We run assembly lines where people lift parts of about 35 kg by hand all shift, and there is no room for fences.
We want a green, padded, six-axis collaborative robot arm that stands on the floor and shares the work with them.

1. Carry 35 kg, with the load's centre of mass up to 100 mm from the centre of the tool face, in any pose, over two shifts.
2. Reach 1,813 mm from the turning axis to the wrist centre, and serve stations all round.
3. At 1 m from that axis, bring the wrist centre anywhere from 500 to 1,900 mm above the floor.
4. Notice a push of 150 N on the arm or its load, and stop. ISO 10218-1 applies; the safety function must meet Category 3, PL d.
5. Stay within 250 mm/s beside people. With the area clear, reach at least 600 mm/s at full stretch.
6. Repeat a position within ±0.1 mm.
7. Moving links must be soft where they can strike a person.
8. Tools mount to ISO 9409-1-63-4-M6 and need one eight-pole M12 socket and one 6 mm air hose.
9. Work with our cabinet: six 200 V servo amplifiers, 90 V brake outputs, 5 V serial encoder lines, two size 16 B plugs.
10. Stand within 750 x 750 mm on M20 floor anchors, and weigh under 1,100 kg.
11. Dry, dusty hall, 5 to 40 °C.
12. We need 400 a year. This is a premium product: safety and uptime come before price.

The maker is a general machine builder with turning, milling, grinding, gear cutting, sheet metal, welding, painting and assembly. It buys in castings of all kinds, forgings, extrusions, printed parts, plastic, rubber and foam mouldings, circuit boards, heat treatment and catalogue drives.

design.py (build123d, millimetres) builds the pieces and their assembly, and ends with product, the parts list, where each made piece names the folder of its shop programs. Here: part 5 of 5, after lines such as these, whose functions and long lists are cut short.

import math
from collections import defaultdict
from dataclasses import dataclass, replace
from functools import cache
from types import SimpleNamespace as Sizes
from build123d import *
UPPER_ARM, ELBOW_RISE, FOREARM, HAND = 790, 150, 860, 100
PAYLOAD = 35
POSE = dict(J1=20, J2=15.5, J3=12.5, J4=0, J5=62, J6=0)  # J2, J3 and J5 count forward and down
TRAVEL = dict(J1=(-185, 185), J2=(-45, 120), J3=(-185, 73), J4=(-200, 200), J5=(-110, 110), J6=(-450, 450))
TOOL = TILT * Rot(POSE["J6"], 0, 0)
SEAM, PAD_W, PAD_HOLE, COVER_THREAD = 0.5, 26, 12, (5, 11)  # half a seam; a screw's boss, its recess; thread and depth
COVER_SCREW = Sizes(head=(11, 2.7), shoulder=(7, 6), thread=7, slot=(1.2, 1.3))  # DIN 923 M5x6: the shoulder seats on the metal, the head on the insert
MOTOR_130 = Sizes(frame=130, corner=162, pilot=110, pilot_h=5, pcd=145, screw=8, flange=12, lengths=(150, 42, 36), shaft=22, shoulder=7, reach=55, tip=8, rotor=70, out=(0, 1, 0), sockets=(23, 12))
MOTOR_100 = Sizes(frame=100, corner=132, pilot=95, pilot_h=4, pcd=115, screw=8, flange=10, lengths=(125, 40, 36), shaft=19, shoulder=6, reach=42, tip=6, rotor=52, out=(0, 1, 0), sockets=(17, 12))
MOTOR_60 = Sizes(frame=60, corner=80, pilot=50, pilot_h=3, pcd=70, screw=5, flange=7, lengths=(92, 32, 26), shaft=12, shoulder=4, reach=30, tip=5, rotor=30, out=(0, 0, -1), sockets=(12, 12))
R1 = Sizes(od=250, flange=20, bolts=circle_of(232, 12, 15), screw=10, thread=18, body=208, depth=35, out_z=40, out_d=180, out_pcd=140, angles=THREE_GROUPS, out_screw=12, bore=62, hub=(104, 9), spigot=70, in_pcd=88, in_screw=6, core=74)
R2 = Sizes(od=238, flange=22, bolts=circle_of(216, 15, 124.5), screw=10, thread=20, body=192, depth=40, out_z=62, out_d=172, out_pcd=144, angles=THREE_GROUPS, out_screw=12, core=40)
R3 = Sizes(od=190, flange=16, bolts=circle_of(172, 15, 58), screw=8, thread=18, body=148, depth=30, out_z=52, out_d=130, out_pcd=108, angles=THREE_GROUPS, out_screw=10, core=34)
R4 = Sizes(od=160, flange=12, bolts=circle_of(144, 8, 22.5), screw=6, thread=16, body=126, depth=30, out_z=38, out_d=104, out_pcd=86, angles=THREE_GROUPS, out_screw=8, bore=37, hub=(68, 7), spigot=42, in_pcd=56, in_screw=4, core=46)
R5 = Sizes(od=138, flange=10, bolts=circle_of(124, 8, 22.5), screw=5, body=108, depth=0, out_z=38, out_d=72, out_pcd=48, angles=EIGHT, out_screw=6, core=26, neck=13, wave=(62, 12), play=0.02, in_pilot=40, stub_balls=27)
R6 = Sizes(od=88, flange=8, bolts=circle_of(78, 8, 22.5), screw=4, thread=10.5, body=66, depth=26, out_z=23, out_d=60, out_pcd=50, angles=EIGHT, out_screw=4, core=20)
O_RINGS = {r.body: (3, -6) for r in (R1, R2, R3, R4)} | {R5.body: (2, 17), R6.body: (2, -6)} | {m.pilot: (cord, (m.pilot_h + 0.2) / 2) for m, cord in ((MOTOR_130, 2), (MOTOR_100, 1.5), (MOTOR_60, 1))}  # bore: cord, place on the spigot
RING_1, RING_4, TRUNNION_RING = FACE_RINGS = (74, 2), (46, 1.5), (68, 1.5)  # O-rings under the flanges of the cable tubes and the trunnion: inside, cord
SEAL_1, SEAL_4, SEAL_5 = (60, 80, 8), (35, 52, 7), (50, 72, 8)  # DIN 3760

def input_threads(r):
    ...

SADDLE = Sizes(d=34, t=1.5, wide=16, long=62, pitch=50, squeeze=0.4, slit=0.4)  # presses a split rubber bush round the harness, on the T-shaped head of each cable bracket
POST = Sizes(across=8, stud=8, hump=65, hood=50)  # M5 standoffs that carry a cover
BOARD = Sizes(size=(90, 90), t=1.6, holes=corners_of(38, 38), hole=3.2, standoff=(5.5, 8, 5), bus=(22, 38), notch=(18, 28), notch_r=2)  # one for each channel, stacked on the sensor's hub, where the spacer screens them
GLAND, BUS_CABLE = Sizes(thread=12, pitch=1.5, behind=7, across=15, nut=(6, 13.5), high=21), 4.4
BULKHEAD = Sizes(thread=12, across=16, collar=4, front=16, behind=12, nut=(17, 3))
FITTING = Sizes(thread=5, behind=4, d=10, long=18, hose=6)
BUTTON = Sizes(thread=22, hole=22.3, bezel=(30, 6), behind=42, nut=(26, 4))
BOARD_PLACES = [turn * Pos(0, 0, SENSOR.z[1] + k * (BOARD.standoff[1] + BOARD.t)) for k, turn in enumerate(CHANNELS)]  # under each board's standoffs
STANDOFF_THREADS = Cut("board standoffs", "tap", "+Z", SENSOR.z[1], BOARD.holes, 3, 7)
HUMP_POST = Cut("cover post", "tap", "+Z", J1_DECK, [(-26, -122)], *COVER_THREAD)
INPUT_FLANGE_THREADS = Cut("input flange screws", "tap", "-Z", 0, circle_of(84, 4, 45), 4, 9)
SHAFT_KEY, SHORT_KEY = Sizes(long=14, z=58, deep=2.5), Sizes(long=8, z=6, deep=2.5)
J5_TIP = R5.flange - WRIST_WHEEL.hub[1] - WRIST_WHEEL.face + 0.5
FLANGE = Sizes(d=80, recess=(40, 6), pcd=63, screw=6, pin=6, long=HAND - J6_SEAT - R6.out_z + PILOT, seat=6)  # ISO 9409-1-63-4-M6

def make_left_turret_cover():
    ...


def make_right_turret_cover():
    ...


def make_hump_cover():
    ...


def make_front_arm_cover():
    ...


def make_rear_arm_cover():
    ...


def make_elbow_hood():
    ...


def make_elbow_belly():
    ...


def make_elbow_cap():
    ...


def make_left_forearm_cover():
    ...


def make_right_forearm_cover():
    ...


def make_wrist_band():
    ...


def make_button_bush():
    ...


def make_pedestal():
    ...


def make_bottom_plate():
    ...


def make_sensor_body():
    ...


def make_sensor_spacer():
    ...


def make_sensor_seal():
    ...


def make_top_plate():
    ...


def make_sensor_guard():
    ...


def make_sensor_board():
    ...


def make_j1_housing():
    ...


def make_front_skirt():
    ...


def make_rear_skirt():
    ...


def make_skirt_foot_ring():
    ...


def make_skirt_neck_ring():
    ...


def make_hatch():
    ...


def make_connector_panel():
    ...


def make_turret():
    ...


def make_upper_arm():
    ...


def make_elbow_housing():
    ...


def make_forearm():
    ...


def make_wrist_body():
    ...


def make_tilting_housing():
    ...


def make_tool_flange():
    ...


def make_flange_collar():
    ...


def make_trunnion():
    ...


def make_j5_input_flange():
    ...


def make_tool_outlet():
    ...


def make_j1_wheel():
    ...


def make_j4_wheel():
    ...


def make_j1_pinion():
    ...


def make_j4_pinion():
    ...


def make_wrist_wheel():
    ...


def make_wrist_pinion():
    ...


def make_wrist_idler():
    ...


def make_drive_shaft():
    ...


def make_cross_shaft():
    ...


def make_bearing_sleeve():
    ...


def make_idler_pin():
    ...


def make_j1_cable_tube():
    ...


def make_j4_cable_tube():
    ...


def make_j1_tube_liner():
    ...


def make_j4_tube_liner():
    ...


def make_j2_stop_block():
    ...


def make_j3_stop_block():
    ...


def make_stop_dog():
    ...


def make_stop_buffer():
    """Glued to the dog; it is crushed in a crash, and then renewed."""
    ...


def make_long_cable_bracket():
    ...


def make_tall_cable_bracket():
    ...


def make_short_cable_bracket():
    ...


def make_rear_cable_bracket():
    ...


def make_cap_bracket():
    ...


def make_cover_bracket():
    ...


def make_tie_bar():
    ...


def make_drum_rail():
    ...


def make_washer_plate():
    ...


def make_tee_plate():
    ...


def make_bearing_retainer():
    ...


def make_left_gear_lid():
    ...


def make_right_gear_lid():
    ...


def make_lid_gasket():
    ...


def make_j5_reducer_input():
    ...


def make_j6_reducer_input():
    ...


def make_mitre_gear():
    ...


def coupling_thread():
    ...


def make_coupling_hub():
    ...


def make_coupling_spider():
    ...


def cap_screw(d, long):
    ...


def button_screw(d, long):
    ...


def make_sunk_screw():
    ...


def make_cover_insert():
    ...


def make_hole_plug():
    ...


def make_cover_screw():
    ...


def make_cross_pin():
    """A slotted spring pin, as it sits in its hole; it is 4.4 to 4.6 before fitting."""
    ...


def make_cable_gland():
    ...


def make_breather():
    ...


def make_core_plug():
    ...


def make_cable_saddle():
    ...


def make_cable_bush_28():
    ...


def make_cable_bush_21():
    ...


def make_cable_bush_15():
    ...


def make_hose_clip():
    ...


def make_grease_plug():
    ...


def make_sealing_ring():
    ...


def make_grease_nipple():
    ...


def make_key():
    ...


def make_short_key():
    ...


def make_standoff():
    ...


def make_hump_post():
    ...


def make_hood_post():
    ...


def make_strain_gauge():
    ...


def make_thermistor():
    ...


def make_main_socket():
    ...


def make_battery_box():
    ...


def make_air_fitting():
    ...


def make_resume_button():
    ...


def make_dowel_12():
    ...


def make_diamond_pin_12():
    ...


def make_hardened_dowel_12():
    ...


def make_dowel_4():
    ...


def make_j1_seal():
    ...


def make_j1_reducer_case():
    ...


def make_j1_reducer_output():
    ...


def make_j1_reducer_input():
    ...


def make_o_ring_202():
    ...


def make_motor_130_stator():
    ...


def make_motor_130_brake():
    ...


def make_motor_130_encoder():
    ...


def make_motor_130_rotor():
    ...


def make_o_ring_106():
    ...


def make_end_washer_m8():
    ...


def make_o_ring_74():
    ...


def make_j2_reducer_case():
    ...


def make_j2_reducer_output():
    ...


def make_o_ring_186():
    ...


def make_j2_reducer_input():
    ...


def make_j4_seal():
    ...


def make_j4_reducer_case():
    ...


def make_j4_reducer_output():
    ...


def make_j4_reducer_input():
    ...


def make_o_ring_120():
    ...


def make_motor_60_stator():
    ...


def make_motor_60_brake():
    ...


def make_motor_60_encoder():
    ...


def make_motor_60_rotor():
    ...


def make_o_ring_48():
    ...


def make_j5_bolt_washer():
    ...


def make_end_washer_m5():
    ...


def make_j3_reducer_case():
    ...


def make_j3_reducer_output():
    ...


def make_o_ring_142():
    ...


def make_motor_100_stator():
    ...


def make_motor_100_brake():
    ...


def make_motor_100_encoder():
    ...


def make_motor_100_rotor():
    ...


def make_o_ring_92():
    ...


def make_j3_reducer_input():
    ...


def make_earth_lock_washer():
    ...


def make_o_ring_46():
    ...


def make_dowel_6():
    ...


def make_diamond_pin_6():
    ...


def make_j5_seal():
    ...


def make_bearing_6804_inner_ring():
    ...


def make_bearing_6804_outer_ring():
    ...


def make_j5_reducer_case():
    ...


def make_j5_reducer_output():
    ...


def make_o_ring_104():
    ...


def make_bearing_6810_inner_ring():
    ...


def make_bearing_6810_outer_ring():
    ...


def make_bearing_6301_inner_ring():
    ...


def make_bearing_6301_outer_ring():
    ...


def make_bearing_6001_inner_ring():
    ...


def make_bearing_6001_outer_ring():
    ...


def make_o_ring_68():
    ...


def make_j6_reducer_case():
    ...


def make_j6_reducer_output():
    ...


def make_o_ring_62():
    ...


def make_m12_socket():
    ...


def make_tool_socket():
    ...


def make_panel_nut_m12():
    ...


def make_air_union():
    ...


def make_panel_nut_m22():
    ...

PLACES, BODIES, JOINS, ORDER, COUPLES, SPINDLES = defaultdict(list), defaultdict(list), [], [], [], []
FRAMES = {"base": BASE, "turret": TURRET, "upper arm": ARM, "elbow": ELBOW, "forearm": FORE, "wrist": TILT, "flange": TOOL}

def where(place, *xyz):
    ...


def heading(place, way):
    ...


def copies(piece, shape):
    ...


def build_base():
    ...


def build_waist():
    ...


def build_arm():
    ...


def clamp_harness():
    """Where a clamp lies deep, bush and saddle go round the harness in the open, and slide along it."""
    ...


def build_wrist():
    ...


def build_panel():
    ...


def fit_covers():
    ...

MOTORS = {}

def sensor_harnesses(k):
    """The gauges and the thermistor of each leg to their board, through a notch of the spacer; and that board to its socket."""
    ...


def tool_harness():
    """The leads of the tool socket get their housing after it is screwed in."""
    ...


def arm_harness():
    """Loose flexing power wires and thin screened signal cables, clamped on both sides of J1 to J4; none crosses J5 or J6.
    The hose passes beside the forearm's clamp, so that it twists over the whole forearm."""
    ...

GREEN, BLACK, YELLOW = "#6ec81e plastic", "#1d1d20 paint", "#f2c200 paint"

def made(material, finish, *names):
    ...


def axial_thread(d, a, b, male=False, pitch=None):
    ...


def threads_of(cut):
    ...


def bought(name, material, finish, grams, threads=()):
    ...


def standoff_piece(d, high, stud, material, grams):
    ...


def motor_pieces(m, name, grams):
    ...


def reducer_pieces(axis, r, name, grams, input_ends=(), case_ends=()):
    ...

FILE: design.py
def bill_of_pieces():
    s, coupling = BULKHEAD, "backlash-free plug-in jaw coupling, size 12, 9 N m, two clamp hubs with bore 12 and keyway"
    return {
        **made("ductile iron", BLACK, "Pedestal"), **made("cast iron", BLACK, "J1 housing"), **made("ductile iron", YELLOW, "Turret", "Upper arm"),
        **made("aluminium A356", YELLOW, "Elbow housing", "Forearm", "Wrist body"),  # temper T6: solution treated at 540 C, quenched and aged at 155 C before machining; no step lists it
        **made("structural steel S355", BLACK, "Bottom plate", "Top plate"), **made("alloy steel 42CrMo4", "nickel", "Sensor body"),
        **made("case-hardening steel 16MnCr5", "bright steel", "J1 wheel", "J1 pinion", "J4 wheel", "J4 pinion", "Wrist wheel", "Wrist idler", "Wrist pinion"),
        **made("alloy steel 42CrMo4", "bright steel", "Drive shaft", "Cross shaft"),
        **made("steel C45", "blackened steel", "Sensor spacer", "Idler pin", "Trunnion", "J5 input flange", "Tool flange", "J2 stop block", "J3 stop block", "Stop dog", "J1 cable tube", "J4 cable tube"),
        **made("aluminium 6061-T6", "aluminium", "Tilting housing", "Bearing sleeve", "Tool outlet", "Button bush"),
        **made("mild steel S235", BLACK, "Sensor guard"), **made("mild steel S235", "zinc steel", "Connector panel", "Bearing retainer"), **made("aluminium 6061-T6", YELLOW, "Left gear lid", "Right gear lid"),
        **made("structural steel S355", "zinc steel", "Long cable bracket", "Tall cable bracket", "Short cable bracket", "Rear cable bracket", "Cap bracket", "Cover bracket", "Tie bar", "Drum rail", "Washer plate"),
        **made("structural steel S355", BLACK, "Tee plate"),
        **made("rubber NBR", "black rubber", "Stop buffer", "Lid gasket", "Sensor seal"), **made("acetal (POM)", "white plastic", "J1 tube liner", "J4 tube liner"), **made("FR4", "green plastic", "Sensor board"),
        **made("ABS", "#1d1d20 plastic", "Front skirt", "Rear skirt", "Skirt foot ring", "Skirt neck ring", "Hatch"), **made("foam", "#ebe8dc plastic", "Wrist band", "Flange collar"),
        **made("foam", GREEN, "Left turret cover", "Right turret cover", "Hump cover", "Front arm cover", "Rear arm cover", "Elbow hood", "Elbow belly", "Elbow cap", "Left forearm cover", "Right forearm cover"),
        **motor_pieces(MOTOR_130, "2.5 kW 12 N m 11 A", (8200, 3600, 2300, 300)), **motor_pieces(MOTOR_100, "1.2 kW 6 N m 6 A", (4000, 1700, 1300, 250)), **motor_pieces(MOTOR_60, "0.5 kW 1.9 N m 3 A", (1150, 480, 420, 90)),
        **reducer_pieces("J1", R1, "hollow two-stage cycloidal reducer 980 N m", (14000, 5000, 800), threads_of(input_threads(R1))),
        **reducer_pieces("J2", R2, "two-stage cycloidal reducer 1600 N m", (12900, 8900, 1000)), **reducer_pieces("J3", R3, "two-stage cycloidal reducer 784 N m", (5500, 3900, 850)),
        **reducer_pieces("J4", R4, "hollow two-stage cycloidal reducer 200 N m", (4000, 1600, 350), threads_of(input_threads(R4))),
        **reducer_pieces("J5", R5, "strain wave reducer, flat unit 32 with one input bearing, 118 N m", (1450, 850, 110), [axial_thread(5, J5_TIP, J5_TIP + 12.5)], threads_of(INPUT_FLANGE_THREADS)),
        **reducer_pieces("J6", R6, "compact cycloidal reducer 80, 78 N m", (950, 350, 140)),
        **{f"Bearing {n} {ring} ring": bought(f"deep groove ball bearing {n}-2RS{clearance}", "bearing steel", "bright steel", g)
           for n, clearance, pair in ((6301, "", (20, 40)), (6001, "", (7, 14)), (6804, "", (7, 11)), (6810, " C3", (20, 32))) for ring, g in zip(("inner", "outer"), pair)},
        "Mitre gear": bought("hardened straight mitre bevel gear, module 1.5, 20 teeth, bore 12", "alloy steel", "blackened steel", 40),
        **{f"{axis} seal": bought("radial shaft seal DIN 3760 A {}x{}x{}".format(*size), "rubber NBR", "black rubber", g) for axis, size, g in (("J1", SEAL_1, 25), ("J4", SEAL_4, 12), ("J5", SEAL_5, 20))},
        "Cable saddle": bought(f"two-hole pipe saddle {SADDLE.d}, band {SADDLE.wide} x {SADDLE.t}", "steel", "blackened steel", 21),
        **{f"Cable bush {bore}": bought(f"split rubber bush for pipe saddle {SADDLE.d}, bore {bore}", "rubber NBR", "black rubber", g) for bore, g in ((28, 11), (21, 17), (15, 21))},
        "Hose clip": bought("P-clip DIN 3016 A 6 x 9", "steel", "zinc steel", 1.5),
        "Breather": bought("membrane vent plug M12x1.5, IP67", "pa6", "black plastic", 2, [axial_thread(GLAND.thread, 0, -GLAND.behind, True, GLAND.pitch)]),
        "Core plug": bought("cup plug DIN 443 8", "steel", "zinc steel", 0.7), "Sealing ring": bought("flat sealing ring DIN 7603 A 6 x 10 x 1", "copper", "copper", 0.4),
        **{f"O-ring {d:g}": bought(f"O-ring {d:g} x {cord}, NBR 70", "rubber NBR", "black rubber", round(0.003 * d * cord**2, 1))
           for d, cord in (*[(bore - 2 * cord, cord) for bore, (cord, _) in O_RINGS.items()], *FACE_RINGS)},
        "Dowel 12": {"bought": "ISO2338 12x40"}, "Dowel 6": {"bought": "ISO2338 6x16"}, "Cross pin": bought("spring pin ISO 8752 4x20", "spring steel", "blackened steel", 1.2),
        "Dowel 4": {"bought": "ISO2338 4x10"}, "Hardened dowel 12": bought("hardened dowel pin ISO 8734 12x32", "bearing steel", "bright steel", 28),
        "Diamond pin 12": bought("hardened and ground diamond dowel pin 12x40, shank p6", "bearing steel", "bright steel", 27), "Diamond pin 6": bought("hardened and ground diamond dowel pin 6x16, shank p6", "bearing steel", "bright steel", 2.8),
        "Coupling hub": bought(coupling, "aluminium", "aluminium", 13, threads_of(coupling_thread())), "Coupling spider": bought(coupling, "polyurethane", "#c0281e plastic", 3.5),
        "Cover insert": bought("fender washer 8.4 x 20 x 1.5", "steel", "blackened steel", 3), "Hole plug": bought("ribbed hole plug for a 12 mm hole", "pa6", "white plastic", 1),
        "Hump post": standoff_piece(HUMP_POST.size, POST.hump, POST.stud, "steel", 28), "Hood post": standoff_piece(COVER_THREAD[0], POST.hood, POST.stud, "steel", 22),
        "Cover screw": bought("pan head shoulder screw DIN 923 M5 x 6", "steel", "blackened steel", 4.7, [axial_thread(COVER_THREAD[0], 0, -COVER_SCREW.thread, True)]),
        "Cable gland": bought("nylon cable gland M12x1.5, without locknut", "pa6", "black plastic", 4, [axial_thread(GLAND.thread, 0, -GLAND.behind, True, GLAND.pitch)]),
        **{name: bought(f"parallel key DIN 6885 A 4x4x{key.long}", "steel", "bright steel", key.long / 8) for name, key in (("Key", SHAFT_KEY), ("Short key", SHORT_KEY))},
        "End washer M5": bought("thick washer DIN 7349 M5", "steel", "zinc steel", 2.5), "End washer M8": bought("extra large washer ISO 7094 M8", "steel", "zinc steel", 13),
        "Earth lock washer": bought("serrated lock washer DIN 6798 A M4", "steel", "zinc steel", 0.2),
        "J5 bolt washer": bought("hardened washer ISO 7089 M6, 300 HV", "steel", "zinc steel", 1),
        "Grease plug": {"bought": "ISO7380 M6x8"}, "Grease nipple": bought("grease nipple DIN 71412 A M6", "steel", "zinc steel", 3, [axial_thread(6, 0, -5.5, True)]),
        "Standoff": standoff_piece(STANDOFF_THREADS.size, *BOARD.standoff[1:], "brass", 2),
        "Strain gauge": bought("foil strain gauge, T rosette half bridge 1000 ohm, matched to steel, sealed, with leads", "polyimide", "#c8782a plastic", 0.5),
        "Thermistor": bought("surface thermistor 10 kohm, sealed, with leads", "polyimide", "#c8782a plastic", 0.2),
        "Main socket": bought("heavy-duty bulkhead socket size 16 B with two levers, 40 crimp contacts 500 V 16 A and earth contact", "aluminium", "grey paint", 260),
        "Battery box": bought("encoder backup battery box 6 V, with four 1.5 V C cells, 0.5 A resettable fuse and leads", "plastic", "black plastic", 340),
        "M12 socket": bought("M12 panel socket, 8 poles, 30 V 2 A, solder cups", "brass", "nickel", 14, [axial_thread(s.thread, 0, -s.behind, True, 1)]),
        "Tool socket": bought("M12 panel socket, 8 poles, 30 V 2 A, front mounting, with 0.5 m leads", "brass", "nickel", 14, [axial_thread(s.thread, 0, -s.behind, True, 1)]),
        "Air union": bought("push-in bulkhead union for 6 mm hose", "brass", "nickel", 18, [axial_thread(s.thread, 0, -s.behind, True, 1)]),
        "Air fitting": bought("push-in fitting M5 for 6 mm hose", "brass", "nickel", 6, [axial_thread(FITTING.thread, 0, -FITTING.behind, True)]),
        "Panel nut M12": bought("panel nut M12x1", "brass", "nickel", 3, [axial_thread(s.thread, 0, s.nut[1], False, 1)]),
        "Panel nut M22": bought("panel nut M22x1", "brass", "nickel", 7, [axial_thread(BUTTON.thread, 0, BUTTON.nut[1], False, 1)]),
        "Resume button": bought("panel push button 22 mm, momentary, 24 V 1 A, with a third tab for the screen", "plastic", "#12402a plastic", 30, [axial_thread(BUTTON.thread, 0, -BUTTON.behind, True, 1)]),
        **{name: {"bought": {"Button": "ISO7380 ", "Sunk": "ISO10642 "}.get(name.split()[0], "ISO4762 ") + name.split()[-1], "finish": "blackened steel"} for name in PLACES if " screw " in name},
    }


def axis(name, on, moves, way):
    return {"name": name, "type": "hinge", "on": on, "moves": moves, "at": where(FRAMES[moves]), "axis": heading(FRAMES[moves], way), "range": [end - POSE[name] for end in TRAVEL[name]]}


def drive(name, rated, peak, speed, **more):
    return {"joint": name, "by": [MOTORS[name].stator, MOTORS[name].rotor], "rated": rated, "peak": peak, "speed": speed, "brake": True, **more}


if __name__ == "__main__":
    for stage in (build_base, build_waist, build_arm, clamp_harness, build_wrist, build_panel, fit_covers):
        stage()
    assembly = Compound(children=[
        *copies("Pedestal", make_pedestal()),  # Pedestal
        *copies("Bottom plate", make_bottom_plate()),  # Bottom plate
        *copies("Dowel 12", make_dowel_12()),  # Dowel 12
        *copies("Diamond pin 12", make_diamond_pin_12()),  # Diamond pin 12
        *copies("Sensor body", make_sensor_body()),  # Sensor body
        *copies("Strain gauge", make_strain_gauge()),  # Strain gauge
        *copies("Thermistor", make_thermistor()),  # Thermistor
        *copies("Sensor seal", make_sensor_seal()),  # Sensor seal
        *copies("Standoff", make_standoff()),  # Standoff
        *copies("Sensor board", make_sensor_board()),  # Sensor board
        *copies("Sensor spacer", make_sensor_spacer()),  # Sensor spacer
        *copies("Top plate", make_top_plate()),  # Top plate
        *copies("Cable gland", make_cable_gland()),  # Cable gland
        *copies("Breather", make_breather()),  # Breather
        *copies("Hose clip", make_hose_clip()),  # Hose clip
        *copies("Core plug", make_core_plug()),  # Core plug
        *copies("Earth lock washer", make_earth_lock_washer()),  # Earth lock washer
        *copies("Tall cable bracket", make_tall_cable_bracket()),  # Tall cable bracket
        *copies("Turret", make_turret()),  # Turret
        *copies("J1 seal", make_j1_seal()),  # J1 seal
        *copies("J1 reducer case", make_j1_reducer_case()),  # J1 reducer case
        *copies("J1 reducer output", make_j1_reducer_output()),  # J1 reducer output
        *copies("J1 reducer input", make_j1_reducer_input()),  # J1 reducer input
        *copies("O-ring 202", make_o_ring_202()),  # O-ring 202
        *copies("Dowel 6", make_dowel_6()),  # Dowel 6
        *copies("Diamond pin 6", make_diamond_pin_6()),  # Diamond pin 6
        *copies("J1 wheel", make_j1_wheel()),  # J1 wheel
        *copies("Motor 130 stator", make_motor_130_stator()),  # Motor 130 stator
        *copies("Motor 130 brake", make_motor_130_brake()),  # Motor 130 brake
        *copies("Motor 130 encoder", make_motor_130_encoder()),  # Motor 130 encoder
        *copies("Motor 130 rotor", make_motor_130_rotor()),  # Motor 130 rotor
        *copies("O-ring 106", make_o_ring_106()),  # O-ring 106
        *copies("J1 pinion", make_j1_pinion()),  # J1 pinion
        *copies("End washer M8", make_end_washer_m8()),  # End washer M8
        *copies("J1 cable tube", make_j1_cable_tube()),  # J1 cable tube
        *copies("J1 tube liner", make_j1_tube_liner()),  # J1 tube liner
        *copies("O-ring 74", make_o_ring_74()),  # O-ring 74

        *copies("J1 housing", make_j1_housing()),  # J1 housing
        *copies("J2 reducer case", make_j2_reducer_case()),  # J2 reducer case
        *copies("J2 reducer output", make_j2_reducer_output()),  # J2 reducer output
        *copies("O-ring 186", make_o_ring_186()),  # O-ring 186
        *copies("J2 stop block", make_j2_stop_block()),  # J2 stop block
        *copies("J2 reducer input", make_j2_reducer_input()),  # J2 reducer input
        *copies("Tie bar", make_tie_bar()),  # Tie bar
        *copies("Cover bracket", make_cover_bracket()),  # Cover bracket
        *copies("Cap bracket", make_cap_bracket()),  # Cap bracket
        *copies("Hump post", make_hump_post()),  # Hump post
        *copies("Drum rail", make_drum_rail()),  # Drum rail
        *copies("Grease nipple", make_grease_nipple()),  # Grease nipple
        *copies("Sealing ring", make_sealing_ring()),  # Sealing ring
        *copies("Grease plug", make_grease_plug()),  # Grease plug
        *copies("Upper arm", make_upper_arm()),  # Upper arm
        *copies("Hardened dowel 12", make_hardened_dowel_12()),  # Hardened dowel 12
        *copies("Stop dog", make_stop_dog()),  # Stop dog
        *copies("Stop buffer", make_stop_buffer()),  # Stop buffer
        *copies("Elbow housing", make_elbow_housing()),  # Elbow housing
        *copies("J4 seal", make_j4_seal()),  # J4 seal
        *copies("J4 reducer case", make_j4_reducer_case()),  # J4 reducer case
        *copies("J4 reducer output", make_j4_reducer_output()),  # J4 reducer output
        *copies("J4 reducer input", make_j4_reducer_input()),  # J4 reducer input
        *copies("O-ring 120", make_o_ring_120()),  # O-ring 120
        *copies("J4 wheel", make_j4_wheel()),  # J4 wheel
        *copies("Motor 60 stator", make_motor_60_stator()),  # Motor 60 stator
        *copies("Motor 60 brake", make_motor_60_brake()),  # Motor 60 brake
        *copies("Motor 60 encoder", make_motor_60_encoder()),  # Motor 60 encoder
        *copies("Motor 60 rotor", make_motor_60_rotor()),  # Motor 60 rotor
        *copies("O-ring 48", make_o_ring_48()),  # O-ring 48
        *copies("J4 pinion", make_j4_pinion()),  # J4 pinion
        *copies("End washer M5", make_end_washer_m5()),  # End washer M5
        *copies("J3 reducer case", make_j3_reducer_case()),  # J3 reducer case
        *copies("J3 reducer output", make_j3_reducer_output()),  # J3 reducer output
        *copies("O-ring 142", make_o_ring_142()),  # O-ring 142
        *copies("J3 stop block", make_j3_stop_block()),  # J3 stop block
        *copies("Motor 100 stator", make_motor_100_stator()),  # Motor 100 stator
        *copies("Motor 100 brake", make_motor_100_brake()),  # Motor 100 brake
        *copies("Motor 100 encoder", make_motor_100_encoder()),  # Motor 100 encoder
        *copies("Motor 100 rotor", make_motor_100_rotor()),  # Motor 100 rotor
        *copies("O-ring 92", make_o_ring_92()),  # O-ring 92
        *copies("J3 reducer input", make_j3_reducer_input()),  # J3 reducer input
        *copies("Short cable bracket", make_short_cable_bracket()),  # Short cable bracket
        *copies("Rear cable bracket", make_rear_cable_bracket()),  # Rear cable bracket
        *copies("Hood post", make_hood_post()),  # Hood post
        *copies("Tee plate", make_tee_plate()),  # Tee plate
        *copies("J4 cable tube", make_j4_cable_tube()),  # J4 cable tube
        *copies("J4 tube liner", make_j4_tube_liner()),  # J4 tube liner
        *copies("O-ring 46", make_o_ring_46()),  # O-ring 46
        *copies("Forearm", make_forearm()),  # Forearm
        *copies("Washer plate", make_washer_plate()),  # Washer plate
        *copies("Long cable bracket", make_long_cable_bracket()),  # Long cable bracket
        *copies("Cable bush 28", make_cable_bush_28()),  # Cable bush 28
        *copies("Cable bush 21", make_cable_bush_21()),  # Cable bush 21
        *copies("Cable bush 15", make_cable_bush_15()),  # Cable bush 15
        *copies("Cable saddle", make_cable_saddle()),  # Cable saddle
        *copies("Wrist body", make_wrist_body()),  # Wrist body
        *copies("Tilting housing", make_tilting_housing()),  # Tilting housing
        *copies("J5 reducer case", make_j5_reducer_case()),  # J5 reducer case
        *copies("J5 reducer output", make_j5_reducer_output()),  # J5 reducer output
        *copies("J5 reducer input", make_j5_reducer_input()),  # J5 reducer input
        *copies("O-ring 104", make_o_ring_104()),  # O-ring 104
        *copies("Dowel 4", make_dowel_4()),  # Dowel 4
        *copies("J5 bolt washer", make_j5_bolt_washer()),  # J5 bolt washer
        *copies("Bearing 6810 inner ring", make_bearing_6810_inner_ring()),  # Bearing 6810 inner ring
        *copies("Bearing 6810 outer ring", make_bearing_6810_outer_ring()),  # Bearing 6810 outer ring
        *copies("J5 seal", make_j5_seal()),  # J5 seal
        *copies("J5 input flange", make_j5_input_flange()),  # J5 input flange
        *copies("Wrist wheel", make_wrist_wheel()),  # Wrist wheel
        *copies("Bearing 6804 inner ring", make_bearing_6804_inner_ring()),  # Bearing 6804 inner ring
        *copies("Bearing 6804 outer ring", make_bearing_6804_outer_ring()),  # Bearing 6804 outer ring
        *copies("Drive shaft", make_drive_shaft()),  # Drive shaft
        *copies("Bearing 6301 inner ring", make_bearing_6301_inner_ring()),  # Bearing 6301 inner ring
        *copies("Bearing 6301 outer ring", make_bearing_6301_outer_ring()),  # Bearing 6301 outer ring
        *copies("Mitre gear", make_mitre_gear()),  # Mitre gear
        *copies("Cross pin", make_cross_pin()),  # Cross pin
        *copies("Short key", make_short_key()),  # Short key
        *copies("Coupling hub", make_coupling_hub()),  # Coupling hub
        *copies("Coupling spider", make_coupling_spider()),  # Coupling spider
        *copies("Bearing sleeve", make_bearing_sleeve()),  # Bearing sleeve
        *copies("Cross shaft", make_cross_shaft()),  # Cross shaft
        *copies("Key", make_key()),  # Key
        *copies("Bearing retainer", make_bearing_retainer()),  # Bearing retainer
        *copies("Wrist pinion", make_wrist_pinion()),  # Wrist pinion
        *copies("Idler pin", make_idler_pin()),  # Idler pin
        *copies("Wrist idler", make_wrist_idler()),  # Wrist idler
        *copies("Bearing 6001 inner ring", make_bearing_6001_inner_ring()),  # Bearing 6001 inner ring
        *copies("Bearing 6001 outer ring", make_bearing_6001_outer_ring()),  # Bearing 6001 outer ring
        *copies("O-ring 68", make_o_ring_68()),  # O-ring 68
        *copies("Trunnion", make_trunnion()),  # Trunnion
        *copies("J6 reducer case", make_j6_reducer_case()),  # J6 reducer case
        *copies("J6 reducer output", make_j6_reducer_output()),  # J6 reducer output
        *copies("J6 reducer input", make_j6_reducer_input()),  # J6 reducer input
        *copies("O-ring 62", make_o_ring_62()),  # O-ring 62
        *copies("Tool flange", make_tool_flange()),  # Tool flange
        *copies("Flange collar", make_flange_collar()),  # Flange collar
        *copies("Lid gasket", make_lid_gasket()),  # Lid gasket
        *copies("Left gear lid", make_left_gear_lid()),  # Left gear lid
        *copies("Right gear lid", make_right_gear_lid()),  # Right gear lid
        *copies("Tool outlet", make_tool_outlet()),  # Tool outlet
        *copies("Tool socket", make_tool_socket()),  # Tool socket
        *copies("Air fitting", make_air_fitting()),  # Air fitting
        *copies("Connector panel", make_connector_panel()),  # Connector panel
        *copies("Main socket", make_main_socket()),  # Main socket
        *copies("Battery box", make_battery_box()),  # Battery box
        *copies("M12 socket", make_m12_socket()),  # M12 socket
        *copies("Panel nut M12", make_panel_nut_m12()),  # Panel nut M12
        *copies("Air union", make_air_union()),  # Air union
        *copies("Wrist band", make_wrist_band()),  # Wrist band
        *copies("Cover insert", make_cover_insert()),  # Cover insert
        *copies("Cover screw", make_cover_screw()),  # Cover screw
        *copies("Right forearm cover", make_right_forearm_cover()),  # Right forearm cover
        *copies("Left forearm cover", make_left_forearm_cover()),  # Left forearm cover
        *copies("Elbow hood", make_elbow_hood()),  # Elbow hood
        *copies("Button bush", make_button_bush()),  # Button bush
        *copies("Resume button", make_resume_button()),  # Resume button
        *copies("Panel nut M22", make_panel_nut_m22()),  # Panel nut M22
        *copies("Elbow belly", make_elbow_belly()),  # Elbow belly
        *copies("Elbow cap", make_elbow_cap()),  # Elbow cap
        *copies("Right turret cover", make_right_turret_cover()),  # Right turret cover
        *copies("Hump cover", make_hump_cover()),  # Hump cover
        *copies("Left turret cover", make_left_turret_cover()),  # Left turret cover
        *copies("Hole plug", make_hole_plug()),  # Hole plug
        *copies("Front arm cover", make_front_arm_cover()),  # Front arm cover
        *copies("Rear arm cover", make_rear_arm_cover()),  # Rear arm cover
        *copies("Sensor guard", make_sensor_guard()),  # Sensor guard
        *copies("Front skirt", make_front_skirt()),  # Front skirt
        *copies("Rear skirt", make_rear_skirt()),  # Rear skirt
        *copies("Skirt foot ring", make_skirt_foot_ring()),  # Skirt foot ring
        *copies("Skirt neck ring", make_skirt_neck_ring()),  # Skirt neck ring
        *copies("Hatch", make_hatch()),  # Hatch
        *copies("Button screw M4x10", button_screw(4, 10)),  # Button screw M4x10
        *copies("Button screw M4x12", button_screw(4, 12)),  # Button screw M4x12
        *copies("Button screw M4x6", button_screw(4, 6)),  # Button screw M4x6
        *copies("Button screw M5x10", button_screw(5, 10)),  # Button screw M5x10
        *copies("Button screw M5x12", button_screw(5, 12)),  # Button screw M5x12
        *copies("Button screw M5x16", button_screw(5, 16)),  # Button screw M5x16
        *copies("Button screw M5x40", button_screw(5, 40)),  # Button screw M5x40
        *copies("Button screw M5x8", button_screw(5, 8)),  # Button screw M5x8
        *copies("Button screw M8x20", button_screw(8, 20)),  # Button screw M8x20
        *copies("Cap screw M10x35", cap_screw(10, 35)),  # Cap screw M10x35
        *copies("Cap screw M10x60", cap_screw(10, 60)),  # Cap screw M10x60
        *copies("Cap screw M12x40", cap_screw(12, 40)),  # Cap screw M12x40
        *copies("Cap screw M12x45", cap_screw(12, 45)),  # Cap screw M12x45
        *copies("Cap screw M16x130", cap_screw(16, 130)),  # Cap screw M16x130
        *copies("Cap screw M16x50", cap_screw(16, 50)),  # Cap screw M16x50
        *copies("Cap screw M16x65", cap_screw(16, 65)),  # Cap screw M16x65
        *copies("Cap screw M20x80", cap_screw(20, 80)),  # Cap screw M20x80
        *copies("Cap screw M3x10", cap_screw(3, 10)),  # Cap screw M3x10
        *copies("Cap screw M3x6", cap_screw(3, 6)),  # Cap screw M3x6
        *copies("Cap screw M4x10", cap_screw(4, 10)),  # Cap screw M4x10
        *copies("Cap screw M4x12", cap_screw(4, 12)),  # Cap screw M4x12
        *copies("Cap screw M4x16", cap_screw(4, 16)),  # Cap screw M4x16
        *copies("Cap screw M4x20", cap_screw(4, 20)),  # Cap screw M4x20
        *copies("Cap screw M4x8", cap_screw(4, 8)),  # Cap screw M4x8
        *copies("Cap screw M5x16", cap_screw(5, 16)),  # Cap screw M5x16
        *copies("Cap screw M5x20", cap_screw(5, 20)),  # Cap screw M5x20
        *copies("Cap screw M6x16", cap_screw(6, 16)),  # Cap screw M6x16
        *copies("Cap screw M6x20", cap_screw(6, 20)),  # Cap screw M6x20
        *copies("Cap screw M6x25", cap_screw(6, 25)),  # Cap screw M6x25
        *copies("Cap screw M8x25", cap_screw(8, 25)),  # Cap screw M8x25
        *copies("Cap screw M8x30", cap_screw(8, 30)),  # Cap screw M8x30
        *copies("Cap screw M8x50", cap_screw(8, 50)),  # Cap screw M8x50
        *copies("Earth screw M4x6", cap_screw(4, 6)),  # Earth screw M4x6
        *copies("Earth screw M4x8", cap_screw(4, 8)),  # Earth screw M4x8
        *copies("Sunk screw M5x16", make_sunk_screw()),  # Sunk screw M5x16
    ])
    product = {
        "name": "Padded collaborative six-axis arm, 35 kg",
        "yearly": 400,
        "pieces": bill_of_pieces(),
        "bodies": BODIES,
        "joins": JOINS,
        "joints": [axis("J1", "base", "turret", "+Z"), axis("J2", "turret", "upper arm", "+Y"), axis("J3", "upper arm", "elbow", "+Y"),
                   axis("J4", "elbow", "forearm", "+X"), axis("J5", "forearm", "wrist", "+Y"), axis("J6", "wrist", "flange", "+X"), *SPINDLES],
        "couples": COUPLES,
        "drives": [drive("J1", 940, 2400, 24), drive("J2", 1600, 4000, 26), drive("J3", 670, 1900, 45), drive("J4", 130, 350, 120), drive("J5", 112, 300, 120), drive("J6", 78, 156, 180, **{"with": "J5"})],
        "tools": [{"on": "Tool flange-1", "at": where(TOOL, HAND, 0, 0), "payload_kg": PAYLOAD}],
        "order": ORDER,
        "harnesses": [*[harness for k in range(len(BOARD_PLACES)) for harness in sensor_harnesses(k)], arm_harness(), tool_harness()],
        "show": [{"move": {"J1": 45, "J2": 32, "J3": -8, "J5": -24}, "seconds": 2},
                 {"move": {"J2": -10, "J3": -15, "J5": 25, "J6": 90}, "seconds": 1.7},
                 {"move": {"J1": -30, "J4": 90, "J5": -90, "J6": 180}, "seconds": 3.2},
                 {"move": {"J1": -60, "J2": 25, "J3": -20, "J4": 0, "J5": -5, "J6": -90}, "seconds": 2},
                 {"move": {name: 0 for name in POSE}, "seconds": 2.5}],
        "stands": False,
        "mounted": ["Pedestal-1"],
        "spec": {"grams": 990000, "mates": [["Tool flange-1", f"PCD {FLANGE.pcd}"]], "loads": [{"on": "Tool flange-1", "newtons": round(9.81 * PAYLOAD), "way": [0, 0, -1]}]},
    }
